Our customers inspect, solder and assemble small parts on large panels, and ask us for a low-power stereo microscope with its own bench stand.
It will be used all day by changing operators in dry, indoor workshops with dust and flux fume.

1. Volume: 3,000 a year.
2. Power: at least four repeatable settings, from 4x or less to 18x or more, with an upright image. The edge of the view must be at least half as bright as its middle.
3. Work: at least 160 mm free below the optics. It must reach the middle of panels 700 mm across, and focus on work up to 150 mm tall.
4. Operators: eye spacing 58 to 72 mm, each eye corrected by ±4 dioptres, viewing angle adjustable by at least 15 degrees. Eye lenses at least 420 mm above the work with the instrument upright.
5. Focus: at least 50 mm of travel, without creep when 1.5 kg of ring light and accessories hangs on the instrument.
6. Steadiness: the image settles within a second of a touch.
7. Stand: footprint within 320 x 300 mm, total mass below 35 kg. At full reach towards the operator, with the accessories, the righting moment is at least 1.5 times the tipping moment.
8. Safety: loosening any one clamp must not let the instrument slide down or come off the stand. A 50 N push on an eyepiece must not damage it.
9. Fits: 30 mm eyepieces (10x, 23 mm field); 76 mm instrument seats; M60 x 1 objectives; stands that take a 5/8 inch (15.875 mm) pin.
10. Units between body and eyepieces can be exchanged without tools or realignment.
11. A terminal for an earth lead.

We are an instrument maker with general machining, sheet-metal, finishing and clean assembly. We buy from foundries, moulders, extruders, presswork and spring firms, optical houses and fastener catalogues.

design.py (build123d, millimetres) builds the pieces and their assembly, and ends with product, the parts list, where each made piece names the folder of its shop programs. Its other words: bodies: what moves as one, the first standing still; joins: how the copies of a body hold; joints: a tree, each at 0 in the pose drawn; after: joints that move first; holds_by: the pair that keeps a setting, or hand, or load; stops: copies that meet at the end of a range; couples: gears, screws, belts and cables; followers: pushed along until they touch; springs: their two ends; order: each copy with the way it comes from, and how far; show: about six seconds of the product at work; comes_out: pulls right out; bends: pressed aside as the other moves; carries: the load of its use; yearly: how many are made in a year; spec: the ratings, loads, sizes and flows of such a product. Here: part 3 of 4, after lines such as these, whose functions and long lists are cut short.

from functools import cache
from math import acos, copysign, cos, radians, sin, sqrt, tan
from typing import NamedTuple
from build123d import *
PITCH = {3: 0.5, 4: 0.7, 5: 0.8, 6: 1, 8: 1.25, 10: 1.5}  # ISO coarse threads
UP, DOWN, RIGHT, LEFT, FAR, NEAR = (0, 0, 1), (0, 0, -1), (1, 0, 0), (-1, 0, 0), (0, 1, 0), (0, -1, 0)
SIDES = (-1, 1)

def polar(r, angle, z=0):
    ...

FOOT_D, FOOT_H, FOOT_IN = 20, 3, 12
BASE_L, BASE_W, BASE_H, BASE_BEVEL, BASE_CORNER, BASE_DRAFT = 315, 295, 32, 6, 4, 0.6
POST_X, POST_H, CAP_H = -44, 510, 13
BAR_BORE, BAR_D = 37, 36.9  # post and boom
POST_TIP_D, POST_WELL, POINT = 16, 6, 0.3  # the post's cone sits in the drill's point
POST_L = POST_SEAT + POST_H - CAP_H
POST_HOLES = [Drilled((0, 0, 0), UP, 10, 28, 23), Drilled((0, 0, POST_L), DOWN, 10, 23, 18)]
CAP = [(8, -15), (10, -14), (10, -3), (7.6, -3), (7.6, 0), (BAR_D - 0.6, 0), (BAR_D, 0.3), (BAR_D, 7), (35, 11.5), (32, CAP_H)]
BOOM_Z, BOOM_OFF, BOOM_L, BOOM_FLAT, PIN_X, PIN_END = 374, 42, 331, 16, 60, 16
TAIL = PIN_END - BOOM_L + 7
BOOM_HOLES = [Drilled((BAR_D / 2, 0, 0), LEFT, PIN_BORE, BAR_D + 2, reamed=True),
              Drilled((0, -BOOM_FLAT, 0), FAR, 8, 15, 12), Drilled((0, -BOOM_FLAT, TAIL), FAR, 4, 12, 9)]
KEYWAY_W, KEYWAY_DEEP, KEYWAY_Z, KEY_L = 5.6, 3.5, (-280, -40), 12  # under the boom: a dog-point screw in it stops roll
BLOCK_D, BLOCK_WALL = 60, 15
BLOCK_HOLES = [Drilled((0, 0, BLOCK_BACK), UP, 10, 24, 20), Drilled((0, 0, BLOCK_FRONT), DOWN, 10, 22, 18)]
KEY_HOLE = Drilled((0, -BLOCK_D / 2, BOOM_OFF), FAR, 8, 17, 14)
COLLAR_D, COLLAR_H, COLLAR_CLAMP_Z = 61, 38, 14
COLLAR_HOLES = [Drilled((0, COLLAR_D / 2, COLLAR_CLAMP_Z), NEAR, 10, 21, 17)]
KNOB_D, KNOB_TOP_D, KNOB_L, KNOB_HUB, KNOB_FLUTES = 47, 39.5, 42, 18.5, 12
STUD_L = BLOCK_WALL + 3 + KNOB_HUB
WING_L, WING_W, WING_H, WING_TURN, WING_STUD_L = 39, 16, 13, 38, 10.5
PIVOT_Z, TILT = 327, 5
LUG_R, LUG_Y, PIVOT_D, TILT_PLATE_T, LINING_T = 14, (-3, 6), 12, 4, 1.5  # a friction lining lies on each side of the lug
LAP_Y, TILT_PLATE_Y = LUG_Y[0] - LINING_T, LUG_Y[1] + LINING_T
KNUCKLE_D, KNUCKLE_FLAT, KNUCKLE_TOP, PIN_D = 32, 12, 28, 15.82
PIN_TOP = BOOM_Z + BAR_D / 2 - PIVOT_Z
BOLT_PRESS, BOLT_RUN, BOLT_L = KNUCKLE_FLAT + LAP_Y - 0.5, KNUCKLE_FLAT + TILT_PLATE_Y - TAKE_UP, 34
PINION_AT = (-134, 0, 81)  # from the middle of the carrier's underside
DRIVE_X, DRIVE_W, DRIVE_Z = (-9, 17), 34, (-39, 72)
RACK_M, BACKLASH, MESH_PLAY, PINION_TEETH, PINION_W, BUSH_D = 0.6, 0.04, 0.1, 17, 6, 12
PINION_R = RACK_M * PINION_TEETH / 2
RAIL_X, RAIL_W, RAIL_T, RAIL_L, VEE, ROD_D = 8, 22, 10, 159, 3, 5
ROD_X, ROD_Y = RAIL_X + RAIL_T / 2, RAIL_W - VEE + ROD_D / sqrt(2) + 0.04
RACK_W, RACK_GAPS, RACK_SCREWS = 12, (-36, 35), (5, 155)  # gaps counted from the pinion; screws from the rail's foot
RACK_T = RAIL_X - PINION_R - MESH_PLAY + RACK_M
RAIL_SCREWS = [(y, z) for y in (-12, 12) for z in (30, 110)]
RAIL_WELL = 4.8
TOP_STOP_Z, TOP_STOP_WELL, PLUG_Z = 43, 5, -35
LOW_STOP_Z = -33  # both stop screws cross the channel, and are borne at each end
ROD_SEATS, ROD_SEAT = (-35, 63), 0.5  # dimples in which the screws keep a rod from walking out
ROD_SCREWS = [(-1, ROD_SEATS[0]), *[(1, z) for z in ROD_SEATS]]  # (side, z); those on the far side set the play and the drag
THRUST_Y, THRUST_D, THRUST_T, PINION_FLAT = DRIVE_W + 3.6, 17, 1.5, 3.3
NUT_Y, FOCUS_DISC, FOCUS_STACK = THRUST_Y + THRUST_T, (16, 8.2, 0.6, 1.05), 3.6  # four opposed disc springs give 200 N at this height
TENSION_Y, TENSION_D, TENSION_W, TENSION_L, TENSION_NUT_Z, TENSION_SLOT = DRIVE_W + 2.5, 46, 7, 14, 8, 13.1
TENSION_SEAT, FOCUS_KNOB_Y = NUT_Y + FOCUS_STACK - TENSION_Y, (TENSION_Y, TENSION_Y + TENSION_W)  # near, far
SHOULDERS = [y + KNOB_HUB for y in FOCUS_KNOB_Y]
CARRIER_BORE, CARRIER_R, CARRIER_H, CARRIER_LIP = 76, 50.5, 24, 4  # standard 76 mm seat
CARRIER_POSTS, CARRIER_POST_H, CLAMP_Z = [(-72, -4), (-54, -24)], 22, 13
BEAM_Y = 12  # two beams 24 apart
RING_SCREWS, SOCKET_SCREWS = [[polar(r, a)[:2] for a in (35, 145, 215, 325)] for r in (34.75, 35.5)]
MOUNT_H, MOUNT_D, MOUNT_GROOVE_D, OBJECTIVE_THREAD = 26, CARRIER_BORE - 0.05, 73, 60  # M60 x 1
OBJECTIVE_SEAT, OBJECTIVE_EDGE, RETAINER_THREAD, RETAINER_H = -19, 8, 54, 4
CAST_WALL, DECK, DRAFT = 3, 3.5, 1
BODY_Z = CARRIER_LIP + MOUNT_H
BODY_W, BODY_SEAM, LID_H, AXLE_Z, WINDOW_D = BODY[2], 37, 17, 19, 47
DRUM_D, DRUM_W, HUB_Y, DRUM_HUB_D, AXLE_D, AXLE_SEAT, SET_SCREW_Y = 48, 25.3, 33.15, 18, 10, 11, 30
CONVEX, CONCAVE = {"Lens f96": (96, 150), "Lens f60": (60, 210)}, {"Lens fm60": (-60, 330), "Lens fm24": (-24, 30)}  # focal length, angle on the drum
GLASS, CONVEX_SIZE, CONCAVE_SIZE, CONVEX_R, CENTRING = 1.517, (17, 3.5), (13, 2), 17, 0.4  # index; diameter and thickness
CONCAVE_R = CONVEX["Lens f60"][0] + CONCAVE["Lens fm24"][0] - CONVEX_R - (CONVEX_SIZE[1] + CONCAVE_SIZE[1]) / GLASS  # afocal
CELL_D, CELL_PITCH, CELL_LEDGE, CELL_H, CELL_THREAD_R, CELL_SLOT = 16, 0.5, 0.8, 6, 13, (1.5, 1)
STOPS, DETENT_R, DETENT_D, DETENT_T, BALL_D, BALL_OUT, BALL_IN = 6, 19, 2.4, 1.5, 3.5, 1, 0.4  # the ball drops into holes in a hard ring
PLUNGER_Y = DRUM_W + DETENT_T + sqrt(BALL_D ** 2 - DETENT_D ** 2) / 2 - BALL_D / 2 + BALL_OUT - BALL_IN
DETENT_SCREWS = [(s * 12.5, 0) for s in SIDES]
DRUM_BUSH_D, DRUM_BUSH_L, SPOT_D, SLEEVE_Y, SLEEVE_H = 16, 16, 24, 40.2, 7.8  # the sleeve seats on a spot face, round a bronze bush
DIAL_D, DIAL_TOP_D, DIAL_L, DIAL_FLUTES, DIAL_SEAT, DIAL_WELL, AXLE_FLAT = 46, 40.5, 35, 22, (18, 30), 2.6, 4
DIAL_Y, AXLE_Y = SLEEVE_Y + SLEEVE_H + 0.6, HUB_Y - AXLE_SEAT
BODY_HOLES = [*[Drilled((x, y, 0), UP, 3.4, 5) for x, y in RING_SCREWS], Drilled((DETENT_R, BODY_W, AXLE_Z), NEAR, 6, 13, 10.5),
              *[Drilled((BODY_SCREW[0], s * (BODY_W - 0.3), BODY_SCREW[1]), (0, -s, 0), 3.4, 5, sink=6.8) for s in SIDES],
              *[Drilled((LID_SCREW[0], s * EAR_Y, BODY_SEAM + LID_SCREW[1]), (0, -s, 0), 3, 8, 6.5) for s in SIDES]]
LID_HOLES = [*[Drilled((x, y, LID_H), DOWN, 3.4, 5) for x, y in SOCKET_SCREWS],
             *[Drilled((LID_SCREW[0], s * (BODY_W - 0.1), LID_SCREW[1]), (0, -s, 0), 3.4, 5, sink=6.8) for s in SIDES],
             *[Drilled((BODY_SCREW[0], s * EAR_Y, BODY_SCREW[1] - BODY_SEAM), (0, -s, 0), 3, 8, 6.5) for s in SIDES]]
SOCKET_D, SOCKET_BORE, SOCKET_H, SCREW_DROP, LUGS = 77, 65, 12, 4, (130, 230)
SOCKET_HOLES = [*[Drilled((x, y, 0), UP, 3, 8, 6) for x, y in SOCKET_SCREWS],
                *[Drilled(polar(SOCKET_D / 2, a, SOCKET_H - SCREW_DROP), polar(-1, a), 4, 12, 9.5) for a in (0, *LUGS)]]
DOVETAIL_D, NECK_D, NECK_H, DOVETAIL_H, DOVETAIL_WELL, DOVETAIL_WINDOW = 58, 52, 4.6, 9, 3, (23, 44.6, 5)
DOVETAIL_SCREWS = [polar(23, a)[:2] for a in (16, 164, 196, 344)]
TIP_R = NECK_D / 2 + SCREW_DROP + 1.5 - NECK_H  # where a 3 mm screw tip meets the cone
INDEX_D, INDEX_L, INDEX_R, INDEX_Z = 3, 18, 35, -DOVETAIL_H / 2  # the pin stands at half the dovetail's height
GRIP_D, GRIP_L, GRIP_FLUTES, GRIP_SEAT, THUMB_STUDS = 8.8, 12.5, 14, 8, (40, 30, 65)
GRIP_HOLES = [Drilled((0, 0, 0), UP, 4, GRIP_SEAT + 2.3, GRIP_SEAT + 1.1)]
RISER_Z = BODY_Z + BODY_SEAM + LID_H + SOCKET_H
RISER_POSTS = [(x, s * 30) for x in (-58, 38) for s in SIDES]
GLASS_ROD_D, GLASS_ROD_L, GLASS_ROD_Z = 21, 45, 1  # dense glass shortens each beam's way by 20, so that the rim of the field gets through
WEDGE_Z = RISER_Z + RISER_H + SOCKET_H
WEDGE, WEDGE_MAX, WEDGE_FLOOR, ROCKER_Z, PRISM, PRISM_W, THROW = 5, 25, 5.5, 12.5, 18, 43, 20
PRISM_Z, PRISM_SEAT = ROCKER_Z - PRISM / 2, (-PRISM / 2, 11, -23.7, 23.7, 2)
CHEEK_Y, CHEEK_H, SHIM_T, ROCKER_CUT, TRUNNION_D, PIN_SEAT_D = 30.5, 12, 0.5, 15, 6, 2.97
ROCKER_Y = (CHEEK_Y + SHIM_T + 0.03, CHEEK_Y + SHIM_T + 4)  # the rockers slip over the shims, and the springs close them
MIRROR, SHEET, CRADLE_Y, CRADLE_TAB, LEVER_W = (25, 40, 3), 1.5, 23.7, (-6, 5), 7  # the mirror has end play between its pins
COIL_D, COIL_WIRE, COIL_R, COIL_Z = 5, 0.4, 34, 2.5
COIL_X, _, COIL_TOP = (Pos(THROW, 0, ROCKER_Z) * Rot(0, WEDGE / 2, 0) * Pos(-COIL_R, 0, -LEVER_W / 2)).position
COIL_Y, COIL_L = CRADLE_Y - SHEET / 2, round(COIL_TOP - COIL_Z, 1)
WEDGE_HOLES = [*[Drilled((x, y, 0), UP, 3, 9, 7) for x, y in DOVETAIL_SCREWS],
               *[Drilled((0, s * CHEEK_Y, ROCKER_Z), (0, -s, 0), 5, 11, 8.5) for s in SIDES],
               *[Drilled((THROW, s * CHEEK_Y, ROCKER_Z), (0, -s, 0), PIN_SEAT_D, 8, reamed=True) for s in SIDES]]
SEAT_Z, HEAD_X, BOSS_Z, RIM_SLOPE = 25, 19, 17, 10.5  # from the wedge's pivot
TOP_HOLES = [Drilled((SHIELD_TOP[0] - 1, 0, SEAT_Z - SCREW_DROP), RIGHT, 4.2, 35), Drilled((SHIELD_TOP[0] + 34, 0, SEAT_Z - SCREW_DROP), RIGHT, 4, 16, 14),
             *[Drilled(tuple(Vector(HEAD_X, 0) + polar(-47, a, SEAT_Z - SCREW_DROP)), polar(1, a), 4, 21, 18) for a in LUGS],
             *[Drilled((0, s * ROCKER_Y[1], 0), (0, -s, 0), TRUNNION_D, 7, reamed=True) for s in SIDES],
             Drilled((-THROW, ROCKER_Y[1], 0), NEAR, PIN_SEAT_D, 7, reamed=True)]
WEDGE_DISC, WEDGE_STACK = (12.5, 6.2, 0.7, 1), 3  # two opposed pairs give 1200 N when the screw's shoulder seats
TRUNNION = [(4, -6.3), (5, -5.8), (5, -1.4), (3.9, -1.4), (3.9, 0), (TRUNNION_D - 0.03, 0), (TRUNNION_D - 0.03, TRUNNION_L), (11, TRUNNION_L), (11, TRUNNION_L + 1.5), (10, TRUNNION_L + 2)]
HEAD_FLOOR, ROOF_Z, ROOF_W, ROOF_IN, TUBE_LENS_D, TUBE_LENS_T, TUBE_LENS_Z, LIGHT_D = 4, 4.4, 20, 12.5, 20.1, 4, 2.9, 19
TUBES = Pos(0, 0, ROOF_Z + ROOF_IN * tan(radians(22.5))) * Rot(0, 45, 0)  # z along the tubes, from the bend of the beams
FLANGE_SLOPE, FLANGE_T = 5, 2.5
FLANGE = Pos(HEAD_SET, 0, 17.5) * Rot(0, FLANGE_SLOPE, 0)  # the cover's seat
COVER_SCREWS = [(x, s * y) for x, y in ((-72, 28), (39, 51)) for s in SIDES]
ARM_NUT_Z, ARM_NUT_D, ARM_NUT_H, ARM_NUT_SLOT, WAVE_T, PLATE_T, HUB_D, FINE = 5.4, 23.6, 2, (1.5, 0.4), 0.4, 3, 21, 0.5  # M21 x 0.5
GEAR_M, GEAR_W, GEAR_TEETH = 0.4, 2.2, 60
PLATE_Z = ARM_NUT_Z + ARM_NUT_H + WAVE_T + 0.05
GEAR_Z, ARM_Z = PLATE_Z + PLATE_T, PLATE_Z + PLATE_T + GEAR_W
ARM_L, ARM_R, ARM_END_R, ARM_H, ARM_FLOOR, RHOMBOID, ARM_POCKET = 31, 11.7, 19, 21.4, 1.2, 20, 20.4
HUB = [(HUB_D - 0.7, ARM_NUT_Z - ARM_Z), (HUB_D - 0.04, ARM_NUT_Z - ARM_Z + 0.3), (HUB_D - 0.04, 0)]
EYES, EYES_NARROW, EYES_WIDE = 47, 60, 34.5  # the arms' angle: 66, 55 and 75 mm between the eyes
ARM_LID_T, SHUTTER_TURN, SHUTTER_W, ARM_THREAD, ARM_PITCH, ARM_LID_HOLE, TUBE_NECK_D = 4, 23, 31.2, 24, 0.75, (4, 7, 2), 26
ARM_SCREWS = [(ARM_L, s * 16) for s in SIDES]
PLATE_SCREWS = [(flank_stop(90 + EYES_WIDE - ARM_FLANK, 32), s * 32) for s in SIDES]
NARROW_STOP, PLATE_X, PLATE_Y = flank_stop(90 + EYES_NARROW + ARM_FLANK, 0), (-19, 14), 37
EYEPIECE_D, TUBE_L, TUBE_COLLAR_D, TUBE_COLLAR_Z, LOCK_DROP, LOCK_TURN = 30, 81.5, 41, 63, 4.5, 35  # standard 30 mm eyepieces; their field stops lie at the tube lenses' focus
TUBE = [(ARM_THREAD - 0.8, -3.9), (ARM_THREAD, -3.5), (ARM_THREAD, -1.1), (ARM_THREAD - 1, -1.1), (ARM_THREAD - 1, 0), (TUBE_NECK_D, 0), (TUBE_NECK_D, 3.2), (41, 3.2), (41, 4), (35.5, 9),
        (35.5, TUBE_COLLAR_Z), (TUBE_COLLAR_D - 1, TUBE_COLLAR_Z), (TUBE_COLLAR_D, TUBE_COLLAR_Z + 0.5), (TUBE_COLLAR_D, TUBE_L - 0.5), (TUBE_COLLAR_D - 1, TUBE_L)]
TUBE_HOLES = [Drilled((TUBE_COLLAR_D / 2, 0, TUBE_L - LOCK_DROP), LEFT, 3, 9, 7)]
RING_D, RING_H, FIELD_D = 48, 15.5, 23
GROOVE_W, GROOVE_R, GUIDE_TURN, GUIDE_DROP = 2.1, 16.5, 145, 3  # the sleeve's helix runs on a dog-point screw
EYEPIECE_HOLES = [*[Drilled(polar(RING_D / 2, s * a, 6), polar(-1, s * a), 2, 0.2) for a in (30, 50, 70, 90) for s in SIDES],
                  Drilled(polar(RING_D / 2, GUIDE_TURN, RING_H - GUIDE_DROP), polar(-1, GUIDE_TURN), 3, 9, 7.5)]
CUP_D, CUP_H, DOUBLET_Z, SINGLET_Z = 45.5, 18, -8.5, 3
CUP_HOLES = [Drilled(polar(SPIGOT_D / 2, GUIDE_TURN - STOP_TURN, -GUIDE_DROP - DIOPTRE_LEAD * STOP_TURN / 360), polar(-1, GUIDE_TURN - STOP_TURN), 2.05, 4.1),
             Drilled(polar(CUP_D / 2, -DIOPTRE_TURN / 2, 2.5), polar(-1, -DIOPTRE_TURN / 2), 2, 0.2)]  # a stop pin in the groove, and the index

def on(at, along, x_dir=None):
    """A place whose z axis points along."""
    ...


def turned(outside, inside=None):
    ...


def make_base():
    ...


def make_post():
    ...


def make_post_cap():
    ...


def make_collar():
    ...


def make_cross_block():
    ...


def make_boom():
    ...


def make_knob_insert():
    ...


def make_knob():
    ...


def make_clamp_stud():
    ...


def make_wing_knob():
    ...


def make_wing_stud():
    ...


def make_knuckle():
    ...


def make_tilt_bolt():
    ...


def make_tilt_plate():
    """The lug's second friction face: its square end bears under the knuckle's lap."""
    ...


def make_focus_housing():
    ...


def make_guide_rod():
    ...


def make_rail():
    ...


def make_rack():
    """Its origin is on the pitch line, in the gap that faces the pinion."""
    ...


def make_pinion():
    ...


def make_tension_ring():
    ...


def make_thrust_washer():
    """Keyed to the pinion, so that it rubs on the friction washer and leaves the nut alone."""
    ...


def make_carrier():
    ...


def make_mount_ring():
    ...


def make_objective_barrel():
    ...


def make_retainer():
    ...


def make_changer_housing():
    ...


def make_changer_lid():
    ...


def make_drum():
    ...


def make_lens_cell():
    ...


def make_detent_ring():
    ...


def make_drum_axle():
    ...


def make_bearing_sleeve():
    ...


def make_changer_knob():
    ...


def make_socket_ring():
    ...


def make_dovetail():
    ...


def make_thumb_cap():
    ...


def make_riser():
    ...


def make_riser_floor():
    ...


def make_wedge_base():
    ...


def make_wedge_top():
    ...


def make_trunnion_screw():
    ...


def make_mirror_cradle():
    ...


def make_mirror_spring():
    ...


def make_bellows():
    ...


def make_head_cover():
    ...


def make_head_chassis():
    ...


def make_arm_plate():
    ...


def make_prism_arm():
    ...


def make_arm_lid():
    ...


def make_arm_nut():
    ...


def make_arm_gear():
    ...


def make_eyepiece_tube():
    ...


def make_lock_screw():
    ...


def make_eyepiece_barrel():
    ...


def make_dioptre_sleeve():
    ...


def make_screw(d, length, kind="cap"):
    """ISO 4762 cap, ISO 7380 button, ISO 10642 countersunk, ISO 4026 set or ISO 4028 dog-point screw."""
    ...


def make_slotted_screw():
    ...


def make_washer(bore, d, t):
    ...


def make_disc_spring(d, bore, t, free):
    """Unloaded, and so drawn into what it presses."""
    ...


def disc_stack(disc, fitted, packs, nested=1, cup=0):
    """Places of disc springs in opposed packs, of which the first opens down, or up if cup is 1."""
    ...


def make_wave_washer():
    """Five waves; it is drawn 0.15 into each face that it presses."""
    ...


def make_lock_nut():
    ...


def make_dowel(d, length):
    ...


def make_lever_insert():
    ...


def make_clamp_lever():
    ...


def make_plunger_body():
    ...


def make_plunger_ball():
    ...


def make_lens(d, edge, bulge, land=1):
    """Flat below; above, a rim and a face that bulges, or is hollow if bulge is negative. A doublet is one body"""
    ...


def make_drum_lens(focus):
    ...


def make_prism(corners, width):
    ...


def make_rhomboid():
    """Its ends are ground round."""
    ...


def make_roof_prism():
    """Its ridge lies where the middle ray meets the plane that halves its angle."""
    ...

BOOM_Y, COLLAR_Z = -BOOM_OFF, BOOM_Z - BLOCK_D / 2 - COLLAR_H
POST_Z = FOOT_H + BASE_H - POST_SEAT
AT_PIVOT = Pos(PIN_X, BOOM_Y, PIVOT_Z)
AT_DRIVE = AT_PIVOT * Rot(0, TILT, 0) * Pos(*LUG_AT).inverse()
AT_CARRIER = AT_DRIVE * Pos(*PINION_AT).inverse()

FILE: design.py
AT_BODY = AT_CARRIER * Pos(0, 0, BODY_Z)
AT_DRUM = AT_BODY * Pos(0, 0, AXLE_Z) * Rot(90, 0, 0)

AT_RISER, AT_WEDGE = AT_CARRIER * Pos(0, 0, RISER_Z), AT_CARRIER * Pos(0, 0, WEDGE_Z)
AT_TOP = AT_WEDGE * Pos(0, 0, ROCKER_Z) * Rot(0, WEDGE, 0)
AT_MIRROR = AT_WEDGE * Pos(THROW, 0, ROCKER_Z) * Rot(0, WEDGE / 2 - 45, 0)
AT_HEAD = AT_TOP * Pos(HEAD_X, 0, SEAT_Z)
AT_TUBES = AT_HEAD * TUBES
AT_ARMS = [AT_TUBES * Pos(0, s * BEAM_Y, ARM_Z) * Rot(0, 0, s * (90 + EYES)) for s in SIDES]
AT_EYES = [arm * Pos(ARM_L, 0, ARM_H + ARM_LID_T) * Rot(0, 0, -s * (90 + EYES)) for s, arm in zip(SIDES, AT_ARMS)]
AT_LOCKS = [eye * Rot(0, 0, s * LOCK_TURN) for s, eye in zip(SIDES, AT_EYES)]
AT_CUPS = [eye * Pos(0, 0, TUBE_L + RING_H) for eye in AT_EYES]
AT_SEATS = [AT_RISER, AT_WEDGE, AT_HEAD * Rot(0, 0, 180)]  # thumbscrews on +x
AT_STUDS = [on((POST_X, BAR_D / 2, COLLAR_Z + COLLAR_CLAMP_Z), FAR), on((POST_X, BAR_D / 2, BOOM_Z), FAR), on((POST_X, BOOM_Y - BOOM_FLAT, BOOM_Z), NEAR)]
AT_WING = on((PIN_X, BOOM_Y - PIN_D / 2, BOOM_Z), NEAR, RIGHT)
AT_KNOBS = [*[place * Pos(0, 0, STUD_L - KNOB_HUB) for place in AT_STUDS], *[AT_DRIVE * on((0, s * y, 0), (0, s, 0), RIGHT) for s, y in zip(SIDES, FOCUS_KNOB_Y)]]
AT_TENSION = AT_DRIVE * on((0, TENSION_Y, 0), FAR, RIGHT)
LEVER_LEAN = 128
AT_LEVER = AT_PIVOT * on((0, TILT_PLATE_Y + TILT_PLATE_T, 0), FAR, RIGHT) * Rot(0, 0, -LEVER_LEAN)

if __name__ == "__main__":
    def both_ends(place, y):
        return [place * on((0, s * y, 0), (0, s, 0), RIGHT) for s in SIDES]

    def in_drum(r, angle):
        return [AT_DRUM * on(polar(r, angle, s * BEAM_Y), polar(1, angle)) for s in SIDES]

    knob, insert, stud, rod, dovetail, socket = make_knob(), make_knob_insert(), make_clamp_stud(), make_guide_rod(), make_dovetail(), make_socket_ring()
    axle, sleeve, dial, trunnion, cell = make_drum_axle(), make_bearing_sleeve(), make_changer_knob(), make_trunnion_screw(), make_lens_cell()
    arm, gear, tube, lock, barrel, cup = make_prism_arm(), make_arm_gear(), make_eyepiece_tube(), make_lock_screw(), make_eyepiece_barrel(), make_dioptre_sleeve()
    foot, bush = turned([(16.8, -FOOT_H), (FOOT_D, 0)]), turned([(BUSH_D, -10), (BUSH_D, 0), (16, 0), (16, 2)], [(8, -10), (8, 2)])
    drum_bush = turned([(DRUM_BUSH_D - 0.8, 0), (DRUM_BUSH_D, 0.4), (DRUM_BUSH_D, DRUM_BUSH_L - 0.4), (DRUM_BUSH_D - 0.8, DRUM_BUSH_L)], [(AXLE_D, 0), (AXLE_D, DRUM_BUSH_L)])
    nylon, washer, focus_spring, lining = make_washer(8.4, 16, 1.6), make_thrust_washer(), make_disc_spring(*FOCUS_DISC), make_washer(PIVOT_D + 0.1, 2 * LUG_R, LINING_T)
    shim, wedge_spring, wave, dial_screw, dowel = make_washer(6, 12, SHIM_T), make_disc_spring(*WEDGE_DISC), make_wave_washer(), make_slotted_screw(), make_dowel(3, 10)
    arm_lid, arm_nut, index_pin, glass_rod = make_arm_lid(), make_arm_nut(), make_dowel(INDEX_D, INDEX_L), turned([(GLASS_ROD_D, 0), (GLASS_ROD_D, GLASS_ROD_L)])
    tapping = turned([(0.6, -9.5), (2.9, -7.2), (2.9, 0), (5.5, 0), (5.5, 1.4), (3.6, 2.4)])
    lenses = {name: [place * make_drum_lens(f) for place in in_drum(CONVEX_R if f > 0 else CONCAVE_R, a)] for name, (f, a) in (CONVEX | CONCAVE).items()}

    tube_lens, doublet, singlet, roof, rhomboid = make_lens(TUBE_LENS_D - 0.1, TUBE_LENS_T, 0.5), make_lens(26, 7, 3.6), make_lens(28, 1.7, 3.9), make_roof_prism(), make_rhomboid()
    rail_at, axle_at = AT_DRIVE * Pos(RAIL_X, 0, -PINION_AT[2]), AT_BODY * Pos(0, 0, AXLE_Z)
    flats_up, plunger_at = axle_at * Rot(0, -90, 0), AT_BODY * on((DETENT_R, PLUNGER_Y, AXLE_Z), NEAR)
    lid_at, cover_at = AT_BODY * Pos(0, 0, BODY_SEAM), AT_HEAD * FLANGE
    sockets = [seat * Pos(0, 0, -SOCKET_H) for seat in AT_SEATS[:2]]
    cap = make_thumb_cap()
    thumb_studs = [seat * on((TIP_R + length, 0, -SCREW_DROP), RIGHT) * turned([(3, -length), (4, 0.5 - length), (4, 0)]) for seat, length in zip(AT_SEATS, THUMB_STUDS)]
    assembly = Compound(children=[
        Pos(0, 0, FOOT_H) * make_base(),  # Base-1
        *[Pos(a * (BASE_L / 2 - FOOT_IN), b * (BASE_W / 2 - FOOT_IN), FOOT_H) * foot for a in SIDES for b in SIDES],  # Foot

        Pos(POST_X, 0, POST_Z) * make_post(),  # Post-1
        on((POST_X, 0, FOOT_H), DOWN) * make_screw(10, 40, "countersunk"),  # Post screw-1
        Pos(POST_X, 0, POST_Z + POST_L) * make_post_cap(),  # Post cap-1
        Pos(POST_X, 0, COLLAR_Z) * make_collar(),  # Collar-1
        on((POST_X, 0, BOOM_Z), NEAR, RIGHT) * make_cross_block(),  # Cross block-1
        *[place * stud for place in AT_STUDS],  # Clamp stud
        *[place * knob for place in AT_KNOBS],  # Knob
        *[place * Pos(0, 0, KNOB_HUB) * insert for place in AT_KNOBS],  # Knob insert
        on((PIN_X, BOOM_Y, BOOM_Z), RIGHT, DOWN) * make_boom(),  # Boom-1
        on((PIN_X + TAIL, BOOM_Y - BOOM_FLAT, BOOM_Z), NEAR) * make_screw(4, 8),  # Tail screw-1
        on((POST_X, BOOM_Y, BOOM_Z - BAR_D / 2 + KEYWAY_DEEP - 0.5 - KEY_L), DOWN) * make_screw(8, KEY_L, "dog"),  # Key screw-1
        AT_WING * make_wing_stud(),  # Wing stud-1
        AT_WING * Pos(0, 0, WING_STUD_L) * Rot(0, 0, -WING_TURN) * make_wing_knob(),  # Wing knob-1
        AT_PIVOT * make_knuckle(),  # Knuckle-1
        AT_PIVOT * Pos(0, 0, PIN_TOP) * make_washer(5.3, 20, 1.2),  # Safety washer-1
        AT_PIVOT * Pos(0, 0, PIN_TOP + 1.2) * make_screw(5, 12),  # Safety screw-1
        AT_PIVOT * on((0, -KNUCKLE_FLAT, 0), FAR) * make_tilt_bolt(),  # Tilt bolt-1
        *[AT_PIVOT * on((0, y, 0), FAR) * lining for y in (LAP_Y, LUG_Y[1])],  # Tilt lining
        AT_PIVOT * on((0, TILT_PLATE_Y, 0), FAR, UP) * make_tilt_plate(),  # Tilt plate-1
        AT_LEVER * make_lever_insert(),  # Lever insert-1
        AT_LEVER * make_clamp_lever(),  # Tilt lever-1
        AT_DRIVE * make_focus_housing(),  # Focus housing-1
        *[AT_DRIVE * Pos(ROD_X, s * ROD_Y, DRIVE_Z[0]) * Rot(0, 0, s * 90) * rod for s in SIDES],  # Guide rod
        *[AT_DRIVE * on((ROD_X, s * (ROD_Y + ROD_D / 2 - ROD_SEAT - 1.2 * POINT + 8), z), (0, s, 0)) * make_screw(3, 8, "set") for s, z in ROD_SCREWS],  # Rod screw
        AT_DRIVE * on((0, TOP_STOP_WELL - DRIVE_W, TOP_STOP_Z), NEAR) * make_screw(5, 40),  # Upper stop screw-1
        AT_DRIVE * on((0, DRIVE_W, LOW_STOP_Z), FAR) * make_screw(5, 45),  # Lower stop screw-1
        AT_DRIVE * on((DRIVE_X[0], 0, PLUG_Z), LEFT) * make_screw(4, 5),  # Grease plug-1
        AT_DRIVE * Rot(90, 0, 0) * make_pinion(),  # Pinion-1
        *[place * bush for place in both_ends(AT_DRIVE, DRIVE_W)],  # Pinion bush
        *[place * nylon for place in both_ends(AT_DRIVE, DRIVE_W + 2)],  # Friction washer
        *[place * washer for place in both_ends(AT_DRIVE, THRUST_Y)],  # Thrust washer
        *[AT_DRIVE * on((0, NUT_Y, 0), FAR) * place * focus_spring for place in disc_stack(FOCUS_DISC, FOCUS_STACK, 4)],  # Focus spring
        *[place * make_lock_nut() for place in (AT_DRIVE * on((0, -NUT_Y, 0), NEAR, RIGHT), AT_TENSION * Pos(0, 0, TENSION_NUT_Z))],  # Focus nut
        AT_TENSION * make_tension_ring(),  # Tension ring-1
        rail_at * make_rail(),  # Rail-1
        *[rail_at * on((RAIL_WELL, y, z), LEFT) * make_screw(4, 10) for y, z in RAIL_SCREWS],  # Rail screw
        AT_DRIVE * Pos(PINION_R + MESH_PLAY, 0, 0) * make_rack(),  # Rack-1
        *[rail_at * on((-RACK_T, 0, z), LEFT) * make_screw(4, 12) for z in RACK_SCREWS],  # Rack screw
        AT_CARRIER * make_carrier(),  # Carrier-1
        AT_CARRIER * on((0, -MOUNT_GROOVE_D / 2 - 12, CLAMP_Z), NEAR) * make_screw(5, 12, "set"),  # Carrier screw-1
        AT_CARRIER * Pos(*CARRIER_POSTS[0], CARRIER_POST_H) * turned([(2, -6), (3, -5.5), (3, 0), (6, 0), (6, 5), (12, 5), (12, 7.5)]),  # Earth thumbscrew-1
        AT_CARRIER * Pos(*CARRIER_POSTS[1], CARRIER_POST_H) * make_screw(3, 6, "button"),  # Earth screw-1
        AT_CARRIER * Pos(0, 0, CARRIER_LIP) * make_mount_ring(),  # Mount ring-1
        AT_CARRIER * Pos(0, 0, CARRIER_LIP) * make_objective_barrel(),  # Objective barrel-1
        AT_CARRIER * Pos(0, 0, CARRIER_LIP + OBJECTIVE_SEAT) * make_lens(52, OBJECTIVE_EDGE, 2.6, 2.7),  # Objective lens-1
        AT_CARRIER * Pos(0, 0, CARRIER_LIP + OBJECTIVE_SEAT + OBJECTIVE_EDGE) * make_retainer(),  # Retainer-1
        AT_BODY * make_changer_housing(),  # Changer housing-1
        *[AT_BODY * Pos(x, y, DECK) * make_screw(3, 8) for x, y in RING_SCREWS],  # Mount screw
        lid_at * make_changer_lid(),  # Changer lid-1
        *[place * on(hole.at, -Vector(hole.along)) * make_screw(3, 6, "countersunk") for place, holes in ((AT_BODY, BODY_HOLES), (lid_at, LID_HOLES)) for hole in holes if hole.sink],  # Lid screw
        AT_DRUM * make_drum(),  # Drum-1
        *lenses["Lens f96"],  # Lens f96
        *lenses["Lens fm60"],  # Lens fm60
        *lenses["Lens f60"],  # Lens f60
        *lenses["Lens fm24"],  # Lens fm24
        *[place * cell for f, a in CONCAVE.values() for place in in_drum(CONCAVE_R, a)],  # Lens cell
        AT_DRUM * Pos(0, 0, -DRUM_W - DETENT_T) * make_detent_ring(),  # Detent ring-1
        *[AT_DRUM * on((x, y, -DRUM_W - DETENT_T), DOWN) * make_screw(3, 6, "button") for x, y in DETENT_SCREWS],  # Detent screw
        *[place * drum_bush for place in both_ends(axle_at, HUB_Y + 0.05)],  # Drum bush
        *[place * axle for place in both_ends(flats_up, AXLE_Y)],  # Drum axle
        *[axle_at * Pos(0, s * SET_SCREW_Y, AXLE_FLAT + 5) * make_screw(4, 5, "set") for s in SIDES],  # Axle screw
        *[place * sleeve for place in both_ends(axle_at, SLEEVE_Y)],  # Bearing sleeve
        *[place * dial for place in both_ends(flats_up, DIAL_Y)],  # Changer knob
        *[place * dial_screw for place in both_ends(axle_at, DIAL_Y + DIAL_L - DIAL_WELL)],  # Knob screw
        plunger_at * make_plunger_body(),  # Plunger body-1
        plunger_at * Pos(0, 0, -BALL_IN) * make_plunger_ball(),  # Plunger ball-1
        *[place * socket for place in sockets],  # Socket ring
        *[place * on((x, y, -DECK), DOWN) * make_screw(3, 8) for place in sockets for x, y in SOCKET_SCREWS],  # Socket screw
        *[seat * dovetail for seat in AT_SEATS],  # Dovetail
        *[seat * on((-INDEX_R, 0, INDEX_Z), RIGHT) * index_pin for seat in AT_SEATS],  # Index pin
        *[seat * on((x, y, DOVETAIL_WELL - DOVETAIL_H), DOWN) * make_screw(3, 10) for seat in AT_SEATS for x, y in DOVETAIL_SCREWS],  # Dovetail screw
        *[seat * on(polar(TIP_R + 10, a, -SCREW_DROP), polar(1, a)) * make_screw(4, 10, "set") for seat in AT_SEATS for a in LUGS],  # Lug screw
        thumb_studs[0],  # Riser stud-1
        thumb_studs[1],  # Wedge stud-1
        thumb_studs[2],  # Head stud-1
        *[seat * on((TIP_R + length - GRIP_SEAT, 0, -SCREW_DROP), RIGHT) * cap for seat, length in zip(AT_SEATS, THUMB_STUDS)],  # Thumb cap
        AT_RISER * make_riser(),  # Riser-1
        AT_RISER * make_riser_floor(),  # Riser floor-1
        *[AT_RISER * Pos(0, s * BEAM_Y, GLASS_ROD_Z) * glass_rod for s in SIDES],  # Glass rod
        *[AT_RISER * on((x, y, 0), DOWN) * make_screw(3, 10, "countersunk") for x, y in RISER_POSTS],  # Floor screw
        AT_WEDGE * make_wedge_base(),  # Wedge base-1
        AT_WEDGE * Pos(0, 0, PRISM_Z) * make_prism([(-PRISM / 2, 0), (PRISM / 2, 0), (PRISM / 2, PRISM)], PRISM_W),  # Wedge prism-1
        AT_MIRROR * make_mirror_cradle(),  # Mirror cradle-1
        AT_MIRROR * make_prism([(-MIRROR[0] / 2, 0), (-MIRROR[0] / 2, -MIRROR[2]), (MIRROR[0] / 2, -MIRROR[2]), (MIRROR[0] / 2, 0)], MIRROR[1]),  # Mirror-1
        *[place * dowel for place in both_ends(AT_MIRROR, CHEEK_Y - 10)],  # Mirror pin
        AT_WEDGE * Pos(COIL_X, COIL_Y, COIL_Z) * make_mirror_spring(),  # Mirror spring-1
        AT_TOP * make_wedge_top(),  # Wedge top-1
        AT_TOP * on((-THROW, ROCKER_Y[1], 0), NEAR) * make_dowel(3, 14),  # Lever pin-1
        *[place * trunnion for place in both_ends(AT_TOP, CHEEK_Y)],  # Trunnion screw
        *[place * shim for y in (CHEEK_Y, ROCKER_Y[1]) for place in both_ends(AT_TOP, y)],  # Wedge shim
        *[end * place * wedge_spring for place in disc_stack(WEDGE_DISC, WEDGE_STACK, 2, 2, 1) for end in both_ends(AT_TOP, ROCKER_Y[1] + SHIM_T)],  # Wedge spring
        AT_WEDGE * make_bellows(),  # Bellows-1
        AT_HEAD * make_head_chassis(),  # Head chassis-1
        *[AT_HEAD * Pos(0, s * BEAM_Y, TUBE_LENS_Z - TUBE_LENS_T) * tube_lens for s in SIDES],  # Tube lens
        *[AT_HEAD * Pos(0, s * BEAM_Y, ROOF_Z) * roof for s in SIDES],  # Roof prism
        AT_TUBES * Pos(0, 0, PLATE_Z) * make_arm_plate(),  # Arm plate-1
        *[AT_TUBES * Pos(x, y, GEAR_Z) * make_screw(4, 8) for x, y in PLATE_SCREWS],  # Plate screw
        AT_TUBES * Pos(NARROW_STOP, 0, GEAR_Z) * make_screw(4, 5),  # Arm stop screw-1
        *[place * arm for place in AT_ARMS],  # Prism arm

        *[place * Pos(0, 0, ARM_FLOOR) * rhomboid for place in AT_ARMS],  # Rhomboid prism
        *[AT_TUBES * Pos(0, s * BEAM_Y, GEAR_Z) * Rot(0, 0, (s > 0) * 180 / GEAR_TEETH) * gear for s in SIDES],  # Arm gear
        *[AT_TUBES * Pos(0, s * BEAM_Y, ARM_NUT_Z + ARM_NUT_H) * wave for s in SIDES],  # Arm spring
        *[AT_TUBES * Pos(0, s * BEAM_Y, ARM_NUT_Z) * arm_nut for s in SIDES],  # Arm nut
        *[place * Pos(0, 0, ARM_H) * arm_lid for place in AT_ARMS],  # Arm lid

        *[place * Pos(x, y, ARM_H + ARM_LID_T - ARM_LID_HOLE[2]) * make_screw(3, 8, "button") for place in AT_ARMS for x, y in ARM_SCREWS],  # Arm lid screw
        cover_at * make_head_cover(),  # Head cover-1
        *[cover_at * on((x, y, -FLANGE_T), DOWN) * tapping for x, y in COVER_SCREWS],  # Cover screw
        *[place * tube for place in AT_LOCKS],  # Eyepiece tube
        *[place * on((EYEPIECE_D / 2 - 0.02, 0, TUBE_L - LOCK_DROP), RIGHT) * lock for place in AT_LOCKS],  # Lock screw
        *[place * Pos(0, 0, TUBE_L) * barrel for place in AT_EYES],  # Eyepiece barrel
        *[place * cup for place in AT_CUPS],  # Dioptre sleeve
        *[place * on(polar(GROOVE_R + 6.1, GUIDE_TURN, -GUIDE_DROP), polar(1, GUIDE_TURN)) * make_screw(3, 6, "dog") for place in AT_CUPS],  # Guide screw
        *[place * on(CUP_HOLES[0].at, CUP_HOLES[0].along) * Pos(0, 0, 0.1) * make_dowel(2, 4) for place in AT_CUPS],  # Stop pin
        *[place * Pos(0, 0, DOUBLET_Z) * doublet for place in AT_CUPS],  # Eyepiece doublet
        *[place * Pos(0, 0, SINGLET_Z) * singlet for place in AT_CUPS],  # Eye lens
    ])


def spot(place, *at):
    return [round(v, 3) for v in (place * Pos(*at)).position]


def way(place, along=UP):
    return [round(v, 5) for v in (place * Pos(*along)).position - place.position]


def copies(name, *numbers):
    return [f"{name}-{n}" for n in numbers or (1,)]


def put(name, numbers, place, along=UP, travel=30):
    return {"put": copies(name, *numbers), "from": way(place, along), "travel": travel}


def pair(name, place, first=1, travel=30):
    """The near copy from the near side, then the far one."""
    return [put(name, [first + k], place, side, travel) for k, side in enumerate((NEAR, FAR))]


def group(name, first, steps, place, along=UP, travel=60):
    return [{"group": name, "steps": [{"put": [first]}, *steps]}, {"put": ["@" + name], "from": way(place, along), "travel": travel}]


def lugs(k):
    return [put("Lug screw", [2 * k + n], AT_SEATS[k], polar(1, a)) for n, a in enumerate(LUGS, 1)]


def coupled(k, name, first, steps):
    """A module is let down beside its place, pushed under the two lug screws, and locked by its thumbscrew."""
    seat = AT_SEATS[k]
    dovetail = [*group(f"{name} dovetail", f"Dovetail-{k + 1}", [put("Index pin", [k + 1], seat, LEFT)], seat, DOWN), put("Dovetail screw", range(4 * k + 1, 4 * k + 5), seat, DOWN)]
    return [{"group": name, "steps": [{"put": [first]}, *steps, *dovetail]}, {"put": ["@" + name], "path": [way(seat, (3.4, 0, 0)), way(seat, (0, 0, 60))]},
            *group(f"thumbscrew {k + 1}", f"{STUD_NAMES[k]}-1", [put("Thumb cap", [k + 1], seat, RIGHT)], seat, RIGHT)]


def knob_on(k):
    return group(f"knob {k}", f"Knob insert-{k}", [put("Knob", [k], AT_KNOBS[k - 1])], AT_KNOBS[k - 1], travel=45)


def made(material, finish, *threads):
    return {"material": material, "finish": finish, **({"threads": list(threads)} if threads else {})}


def thread(d, pitch, start, end, male=True):
    return {"male": male, "d": d, "pitch": pitch, "from": [0, 0, start], "to": [0, 0, end]}


def tapped(holes):
    return [{"male": False, "d": h.d, "pitch": PITCH[h.d], "from": list(h.at), "to": list(Vector(h.at) + Vector(h.along) * h.thread)} for h in holes if h.thread]


def glass(name, grams, finish="clear"):
    return {"bought": name, "material": "glass", "finish": finish, "grams": grams}


def steel(name, grams, finish="zinc steel", **more):
    return {"bought": name, "material": "mild steel", "finish": finish, "grams": grams, **more}


def spring(name, grams):
    return {"bought": name, "material": "spring steel", "finish": "blackened steel", "grams": grams, "flexible": True}


def hinge(name, on_body, moves, place, along=UP, **more):
    return {"name": name, "type": "hinge", "on": on_body, "moves": moves, "at": spot(place, 0, 0, 0), "axis": way(place, along), **more}


def clamp(name, on_body, place, d, length):
    """A clamp screw, from tight until it leaves its thread."""
    return {**hinge(f"{name} clamp", on_body, f"{name} clamp", place, range=[0, 360 * length / PITCH[d]]), "type": "screw", "pitch": PITCH[d], "comes_out": True}


ALU, CASTING, STEEL, ALLOY, BRASS = "aluminium 6061-T6", "aluminium A380", "free-cutting steel 11SMnPb30", "alloy steel 42CrMo4", "brass C360"
BLACK, ANODISED, WHITE, WHITE_PLASTIC, BLACK_PLASTIC = "#26262a paint", "#2b2b2f satin", "#f1eeee paint", "#f1eeee plastic", "#2a2a2f plastic"
MADE = {
    "Base": made("cast iron", "#303034 paint"),
    "Post": made("steel C45", "chrome", *tapped(POST_HOLES)),
    "Post cap": made(STEEL, "chrome", thread(10, 1.5, CAP[0][1], -3)),
    "Collar": made(ALU, ANODISED, *tapped(COLLAR_HOLES)),
    "Cross block": made(ALU, ANODISED, *tapped([*BLOCK_HOLES, KEY_HOLE])),
    "Clamp stud": made(BRASS, "brass", thread(10, 1.5, 2, STUD_L)),
    "Knob": made("ABS", BLACK_PLASTIC),
    "Knob insert": made(BRASS, "brass"),
    "Boom": made("steel C45", "blackened steel", *tapped(BOOM_HOLES)),
    "Wing stud": made(BRASS, "brass", thread(8, 1.25, 0, WING_STUD_L)),
    "Wing knob": made("PA6", BLACK_PLASTIC),
    "Knuckle": made(STEEL, "blackened steel"),
    "Tilt bolt": made(ALLOY, "blackened steel", thread(8, 1.25, BOLT_RUN + 2, BOLT_L)),
    "Tilt plate": made("steel C45", "blackened steel"),
    "Focus housing": made("aluminium 6063-T6", ANODISED),
    "Guide rod": made("phosphor bronze", "bronze"),
    "Pinion": made(ALLOY, "blackened steel", *[thread(8, 1.25, -s * (NUT_Y - 1), -s * y) for s, y in zip(SIDES, SHOULDERS)]),
    "Tension ring": made(ALU, ANODISED),
    "Thrust washer": made("steel C45", "blackened steel"),
    "Rail": made("steel C45", "nickel"),
    "Rack": made(BRASS, "#3a3c40 blackened brass"),
    "Carrier": made(CASTING, BLACK),
    "Mount ring": made(ALU, ANODISED, thread(OBJECTIVE_THREAD, 1, 0, 9, False)),
    "Objective barrel": made(ALU, ANODISED, thread(OBJECTIVE_THREAD, 1, 2, 7), thread(RETAINER_THREAD, 0.75, -11, -4, False)),
    "Retainer": made(ALU, ANODISED, thread(RETAINER_THREAD, 0.75, 0, RETAINER_H)),
    "Changer housing": made(CASTING, WHITE),
    "Changer lid": made(CASTING, WHITE),
    "Drum": made("aluminium 7075-T6", ANODISED, *[{**thread(CELL_D, CELL_PITCH, 0, 0, False), "from": polar(DRUM_D / 2, a, s * BEAM_Y), "to": polar(CELL_THREAD_R, a, s * BEAM_Y)} for f, a in CONCAVE.values() for s in SIDES]),
    "Lens cell": made(BRASS, "#3a3c40 blackened brass", thread(CELL_D, CELL_PITCH, -CELL_LEDGE, CELL_H)),
    "Detent ring": made("spring steel", "blackened steel"),
    "Drum axle": made(STEEL, "blackened steel"),
    "Bearing sleeve": made("acetal (POM)", WHITE_PLASTIC),
    "Changer knob": made("ABS", WHITE_PLASTIC),
    "Socket ring": made(ALU, ANODISED, *tapped(SOCKET_HOLES)),
    "Dovetail": made(BRASS, "nickel"),
    "Thumb cap": made("ABS", BLACK_PLASTIC, *tapped(GRIP_HOLES)),
    "Riser": made(CASTING, BLACK),
    "Riser floor": made("aluminium 5052-H32", ANODISED),
    "Wedge base": made(CASTING, BLACK, *tapped(WEDGE_HOLES)),
    "Mirror cradle": made("steel DC01", "blackened steel"),
    "Mirror spring": made("spring steel", "blackened steel"),
    "Wedge top": made(CASTING, BLACK, *tapped(TOP_HOLES)),
    "Trunnion screw": made(ALLOY, "blackened steel", thread(5, PITCH[5], TRUNNION[0][1], TRUNNION[2][1])),
    "Bellows": made("rubber EPDM", "black rubber"),
    "Head chassis": made(CASTING, "#45454a paint"),
    "Arm plate": made("steel C45", "blackened steel"),
    "Prism arm": made(ALU, ANODISED, thread(HUB_D, FINE, HUB[0][1], PLATE_Z - ARM_Z)),
    "Arm nut": made(BRASS, "brass", thread(HUB_D, FINE, 0, ARM_NUT_H, False)),
    "Arm lid": made("aluminium 5052-H32", ANODISED, {**thread(ARM_THREAD, ARM_PITCH, 0, 0, False), "from": [ARM_L, 0, 0], "to": [ARM_L, 0, ARM_LID_T]}),
    "Arm gear": made(BRASS, "brass"),
    "Head cover": {**made("ABS", WHITE_PLASTIC), "inside": BLACK},
    "Eyepiece tube": made(ALU, ANODISED, thread(ARM_THREAD, ARM_PITCH, TUBE[0][1], TUBE[2][1]), *tapped(TUBE_HOLES)),
    "Lock screw": made(BRASS, "nickel", thread(3, 0.5, 0, 6.5)),
    "Eyepiece barrel": made(ALU, ANODISED, *tapped(EYEPIECE_HOLES)),
    "Dioptre sleeve": made(ALU, ANODISED),
}
STUD_NAMES = ("Riser stud", "Wedge stud", "Head stud")
STANDARD = {  # the rod and lug screws are settings, and have a nylon locking patch
    "Foot": "FOOT 20x3", "Post screw": "ISO10642 M10x40", "Tail screw": "ISO4762 M4x8", "Safety screw": "ISO4762 M5x12",
    "Rod screw": "ISO4026 M3x8", "Upper stop screw": "ISO4762 M5x40", "Lower stop screw": "ISO4762 M5x45", "Grease plug": "ISO4762 M4x5", "Friction washer": "NYLON M8",
    "Focus nut": "ISO7040 M8", "Rail screw": "ISO4762 M4x10", "Rack screw": "ISO4762 M4x12", "Carrier screw": "ISO4026 M5x12", "Earth screw": "ISO7380 M3x6",
    "Mount screw": "ISO4762 M3x8", "Lid screw": "ISO10642 M3x6", "Socket screw": "ISO4762 M3x8", "Dovetail screw": "ISO4762 M3x10", "Lug screw": "ISO4026 M4x10",
    "Floor screw": "ISO10642 M3x10", "Mirror pin": "ISO2338 3x10", "Lever pin": "ISO2338 3x14", "Plate screw": "ISO4762 M4x8", "Arm stop screw": "ISO4762 M4x5",
    "Stop pin": "ISO2338 2x4", "Cover screw": "TAPPING 2.9x9.5", "Detent screw": "ISO7380 M3x6", "Axle screw": "ISO4026 M4x5", "Index pin": f"ISO2338 {INDEX_D}x{INDEX_L}", "Arm lid screw": "ISO7380 M3x8",
}
BRIGHT = ("Safety screw", "Upper stop screw", "Rack screw", "Lid screw", "Carrier screw", "Earth screw")
PLUNGER, LEVER = "ball plunger M6 x 14, slot, steel, 7 to 14 N", "tapped clamping lever M8, lever 63 mm, zinc"
BOUGHT = {
    "Safety washer": steel("large or penny washer M5, 20 x 1.2, zinc steel", 2.75),
    "Key screw": steel("dog-point set screw ISO 4028 M8 x 12", 3.2, "blackened steel", threads=[thread(8, 1.25, 0, 5 - KEY_L)]),
    "Tilt lining": {"bought": "friction washer 12 x 28 x 1.5, resin-bonded brake lining, friction 0.35", "material": "friction lining", "finish": "#3a342e plastic", "grams": 1.35},
    "Drum bush": {"bought": "sintered bronze bush 10 x 16 x 16", "material": "sintered bronze", "finish": "bronze", "grams": 13},
    "Lever insert": steel(LEVER, 10.5, "blackened steel", threads=[thread(8, 1.25, 0, 13, False)]),
    "Tilt lever": {"bought": LEVER, "material": "zinc", "finish": "black paint", "grams": 46},
    "Pinion bush": {"bought": "flanged sintered bush 8 x 12 x 12, flange 16 x 2", "material": "sintered bronze", "finish": "bronze", "grams": 6.1},
    "Focus spring": spring("disc spring DIN 2093 B, 16 x 8.2 x 0.6, 410 N", 0.7),
    "Wedge spring": spring("disc spring DIN 2093 A, 12.5 x 6.2 x 0.7, 660 N", 0.5),
    "Arm spring": spring("wave spring washer, five waves, 23.6 x 21.2 x 0.4, 130 N", 0.27),
    "Wedge shim": steel("shim ring 6 x 12 x 0.5, steel, DIN 988", 0.3, "bright steel"),
    "Earth thumbscrew": steel("knurled thumb screw M3 x 6, with collar, head 12 x 7.5", 3.6, "blackened steel", threads=[thread(3, 0.5, 0, -6)]),
    "Knob screw": steel("slotted pan head screw ISO 1580 M4 x 10", 1.7, threads=[thread(4, 0.7, 0, -10)]),
    **{name: {**steel(f"threaded stud DIN 976 M4 x {length}, class 10.9", 0.08 * length, threads=[thread(4, 0.7, 0, -length)]), "material": ALLOY} for name, length in zip(STUD_NAMES, THUMB_STUDS)},
    "Guide screw": steel("dog-point set screw ISO 4028 M3 x 6", 0.2, "blackened steel", threads=[thread(3, 0.5, 0, -4)]),
    "Plunger body": steel(PLUNGER, 2.4, "blackened steel", threads=[thread(6, 1, -14, 0)]),
    "Plunger ball": {"bought": PLUNGER, "material": "hardened steel", "finish": "hardened steel", "grams": 0.18},
    "Objective lens": glass("cemented objective doublet 52 mm, f 200 mm, coated", 60),
    **{name: glass(f"cemented doublet {CONVEX_SIZE[0]} mm, f {f} mm, coated", 2.1) for name, (f, a) in CONVEX.items()},
    **{name: glass(f"cemented doublet {CONCAVE_SIZE[0]} mm, f {f} mm, coated", 1.1) for name, (f, a) in CONCAVE.items()},
    "Glass rod": glass("optical rod 21 x 45, dense glass n 1.8, ends polished and coated", 55),
    "Wedge prism": glass("right-angle prism 18 x 18 x 43, dense crown glass", 21),
    "Mirror": glass("front-surface mirror 25 x 40 x 3", 7.5, "chrome"),
    "Tube lens": glass("cemented doublet 20 mm, f 160 mm, coated", 4),
    "Roof prism": glass("Schmidt roof prism, 45 degrees, 20 mm, dense crown glass n 1.62", 18),
    "Rhomboid prism": glass("rhomboid prism 20 x 20, offset 31 mm, crown glass", 30),
    "Eyepiece doublet": glass("cemented doublet 26 mm, f 48 mm, coated", 13),
    "Eye lens": glass("plano-convex lens 28 mm, f 48 mm, coated", 5),
}
WORLD, FOUR = Location(), (1, 2, 3, 4)
EYE_SIDES = {1: "left", 2: "right"}  # of the user, who sits at +x
STOP_GAP = 3.5 + sqrt(2.5 ** 2 - (RAIL_X - RACK_T - 4) ** 2)  # a rack screw's head on a stop screw
FOCUS = [TOP_STOP_Z + STOP_GAP + PINION_AT[2] - RACK_SCREWS[1], LOW_STOP_Z - STOP_GAP + PINION_AT[2] - RACK_SCREWS[0]]
FOCUS_RATIO = radians(PINION_R)
REACH = [-60.5, POST_X - BLOCK_D / 2 - 3.5 - PIN_X - TAIL]  # from the wing knob to the tail screw
LEVER_SWING, LEVER_DOWN = [-177, 52.5], LEVER_LEAN - 270  # it swings from the lower stop screw to the tension ring
HEIGHT = [-215.2, FOOT_H + BASE_H + POST_H - COLLAR_Z]  # from the carrier on the base to the collar off the post

product = {
    "name": "Stereo microscope on a boom stand",
    "yearly": 3000,
    "pieces": {**{name: {"folder": name.lower().replace(" ", "_"), **piece} for name, piece in MADE.items()}, **{name: {"bought": size, **({"finish": "zinc steel"} if name in BRIGHT else {})} for name, size in STANDARD.items()}, **BOUGHT},

    # The thumbscrews, the lock screws and the carrier screw stay tight; loosened, they let their modules turn and lift out
    "bodies": {
        "frame": ["Base-1"],
        "collar": ["Collar-1"],
        "block": ["Cross block-1", "Key screw-1"],
        "boom": ["Boom-1", "Tail screw-1"],
        **{f"{name} clamp": [f"Clamp stud-{k}", f"Knob-{k}", f"Knob insert-{k}"] for k, name in enumerate(("height", "swing", "reach"), 1)},
        "swivel clamp": ["Wing stud-1", "Wing knob-1"],
        "incline clamp": ["Lever insert-1"],
        "lever": ["Tilt lever-1"],
        "knuckle": ["Knuckle-1", "Safety washer-1", "Safety screw-1", "Tilt bolt-1", "Tilt plate-1", *copies("Tilt lining", 1, 2)],
        "drive": ["Focus housing-1", *copies("Rod screw", 1, 2, 3), "Upper stop screw-1", "Lower stop screw-1", "Grease plug-1", *[c for n in ("Guide rod", "Pinion bush", "Friction washer") for c in copies(n, 1, 2)]],
        "pinion": ["Pinion-1", "Focus nut-1", *copies("Knob", 4, 5), *copies("Knob insert", 4, 5), *copies("Thrust washer", 1, 2), *copies("Focus spring", *FOUR)],
        "tension": ["Tension ring-1", "Focus nut-2"],
        "carrier": [*[f"{n}-1" for n in ("Rail", "Rack", "Carrier", "Carrier screw", "Earth thumbscrew", "Earth screw", "Mount ring", "Objective barrel", "Objective lens", "Retainer", "Changer housing",
                                         "Changer lid", "Plunger body", "Riser stud", "Wedge stud", "Riser", "Riser floor", "Wedge base", "Wedge prism", "Mirror spring", "Bellows")],
                    *[c for n in ("Rack screw", "Drum bush", "Bearing sleeve", "Socket ring", "Dovetail", "Index pin", "Glass rod", "Thumb cap", "Mirror pin", "Trunnion screw") for c in copies(n, 1, 2)],
                    *[c for n in ("Rail screw", "Mount screw", "Lid screw", "Lug screw", "Floor screw", "Wedge shim") for c in copies(n, *FOUR)],
                    *[c for n in ("Socket screw", "Dovetail screw", "Wedge spring") for c in copies(n, *range(1, 9))]],
        "drum": ["Drum-1", "Detent ring-1", *copies("Lens cell", *FOUR), *[c for n in (*CONVEX, *CONCAVE, "Detent screw", "Drum axle", "Axle screw", "Changer knob", "Knob screw") for c in copies(n, 1, 2)]],
        "ball": ["Plunger ball-1"],
        "mirror": ["Mirror cradle-1", "Mirror-1"],
        "head": ["Wedge top-1", "Lever pin-1", "Head stud-1", "Thumb cap-3", *copies("Lug screw", 5, 6), "Dovetail-3", "Index pin-3", *copies("Dovetail screw", 9, 10, 11, 12), "Head chassis-1", "Arm plate-1", "Head cover-1",
                 *copies("Cover screw", *FOUR), "Arm stop screw-1", *[c for n in ("Tube lens", "Roof prism", "Plate screw", "Arm spring") for c in copies(n, 1, 2)]],
        **{f"{side} arm": [*[f"{n}-{k}" for n in ("Prism arm", "Rhomboid prism", "Arm gear", "Arm nut", "Arm lid", "Eyepiece tube", "Lock screw", "Eyepiece barrel", "Guide screw")],
                           *copies("Arm lid screw", 2 * k - 1, 2 * k)] for k, side in EYE_SIDES.items()},
        **{f"{side} sleeve": [f"{n}-{k}" for n in ("Dioptre sleeve", "Stop pin", "Eyepiece doublet", "Eye lens")] for k, side in EYE_SIDES.items()},
    },
    "joins": [
        *[[foot, "Base-1", "glue"] for foot in copies("Foot", *FOUR)],
        *[[f"Knob-{k}", f"Knob insert-{k}", "overmould"] for k in range(1, 6)], ["Wing knob-1", "Wing stud-1", "overmould"],
        *[[f"Knob insert-{k}", f"Clamp stud-{k}" if k < 4 else "Pinion-1", "press"] for k in range(1, 6)],
        ["Tilt bolt-1", "Knuckle-1", "press"], ["Lever pin-1", "Wedge top-1", "press"], ["Focus nut-2", "Tension ring-1", "glue"],
        *[join for k, name in enumerate(STUD_NAMES, 1) for join in ([f"Thumb cap-{k}", f"{name}-1", "glue"], [f"Index pin-{k}", f"Dovetail-{k}", "press"])],
        ["Plunger body-1", "Changer housing-1", "glue"], ["Key screw-1", "Cross block-1", "glue"], *[[cell, "Drum-1", "glue"] for cell in copies("Lens cell", *FOUR)],  # thread lock
        *[[f"{a}-{k}", b, "glue"] for k in (1, 2) for a, b in (("Trunnion screw", "Wedge base-1"), ("Arm nut", f"Prism arm-{k}"), ("Guide screw", f"Eyepiece barrel-{k}"))],  # thread lock
        ["Wedge prism-1", "Wedge base-1", "glue"], ["Mirror-1", "Mirror cradle-1", "glue"], ["Bellows-1", "Wedge base-1", "snap"], ["Bellows-1", "Wedge top-1", "snap"],
        *[[f"{a}-{k}", b, how] for k in (1, 2) for a, b, how in (
            ("Pinion bush", "Focus housing-1", "press"), ("Drum bush", "Changer housing-1", "press"), ("Bearing sleeve", f"Drum bush-{k}", "press"), ("Mirror pin", "Wedge base-1", "press"),
            *[(lens, "Drum-1", "glue") for lens in CONVEX], *[(lens, f"Lens cell-{2 * n + k}", "glue") for n, lens in enumerate(CONCAVE)],
            ("Glass rod", "Riser floor-1", "glue"), ("Wedge shim", "Wedge base-1", "glue"), ("Tube lens", "Head chassis-1", "glue"), ("Roof prism", "Head chassis-1", "glue"),
            ("Rhomboid prism", f"Prism arm-{k}", "glue"), ("Arm gear", f"Prism arm-{k}", "glue"),  # the gears are bonded in mesh, with the arms in a jig
            *[(name, f"Dioptre sleeve-{k}", "glue") for name in ("Stop pin", "Eyepiece doublet", "Eye lens")])],
    ],
    "joints": [
        {"name": "height", "type": "slide", "on": "frame", "moves": "collar", "at": [POST_X, 0, COLLAR_Z], "axis": UP, "range": HEIGHT, "comes_out": True,
         "holds_by": ["Clamp stud-1", "Post-1"], "after": {"height clamp": 90, "swing clamp": 90}},
        hinge("swing", "collar", "block", Pos(POST_X, 0, BOOM_Z), holds_by=["Clamp stud-2", "Post-1"], after={"swing clamp": 90}),  # the block also slides up off the collar
        {"name": "reach", "type": "slide", "on": "block", "moves": "boom", "at": [POST_X, BOOM_Y, BOOM_Z], "axis": RIGHT, "range": REACH,
         "holds_by": ["Clamp stud-3", "Boom-1"], "after": {"reach clamp": 90, "lever": LEVER_DOWN}},
        hinge("swivel", "boom", "knuckle", AT_PIVOT * Pos(0, 0, BOOM_Z - PIVOT_Z), range=[-36.5, 65.5], holds_by=["Wing stud-1", "Knuckle-1"],
              after={"swivel clamp": 90 + WING_TURN, "lever": LEVER_DOWN}),
        hinge("incline", "knuckle", "drive", AT_PIVOT, FAR, range=[-9, 85], holds_by=["Tilt lining-2", "Focus housing-1"], after={"incline clamp": 30}),
        clamp("height", "collar", AT_STUDS[0], 10, (COLLAR_D - BAR_D) / 2),
        clamp("swing", "block", AT_STUDS[1], 10, BLOCK_WALL),
        clamp("reach", "block", AT_STUDS[2], 10, BLOCK_WALL),
        clamp("swivel", "boom", AT_WING, 8, BOOM_FLAT - PIN_D / 2),
        {**hinge("incline clamp", "knuckle", "incline clamp", AT_LEVER, range=[0, LEVER_SWING[1]]), "type": "screw", "pitch": PITCH[8]},
        hinge("lever", "incline clamp", "lever", AT_LEVER, range=LEVER_SWING, holds_by=["Lever insert-1", "Tilt lever-1"]),  # it is lifted off its teeth to be reset
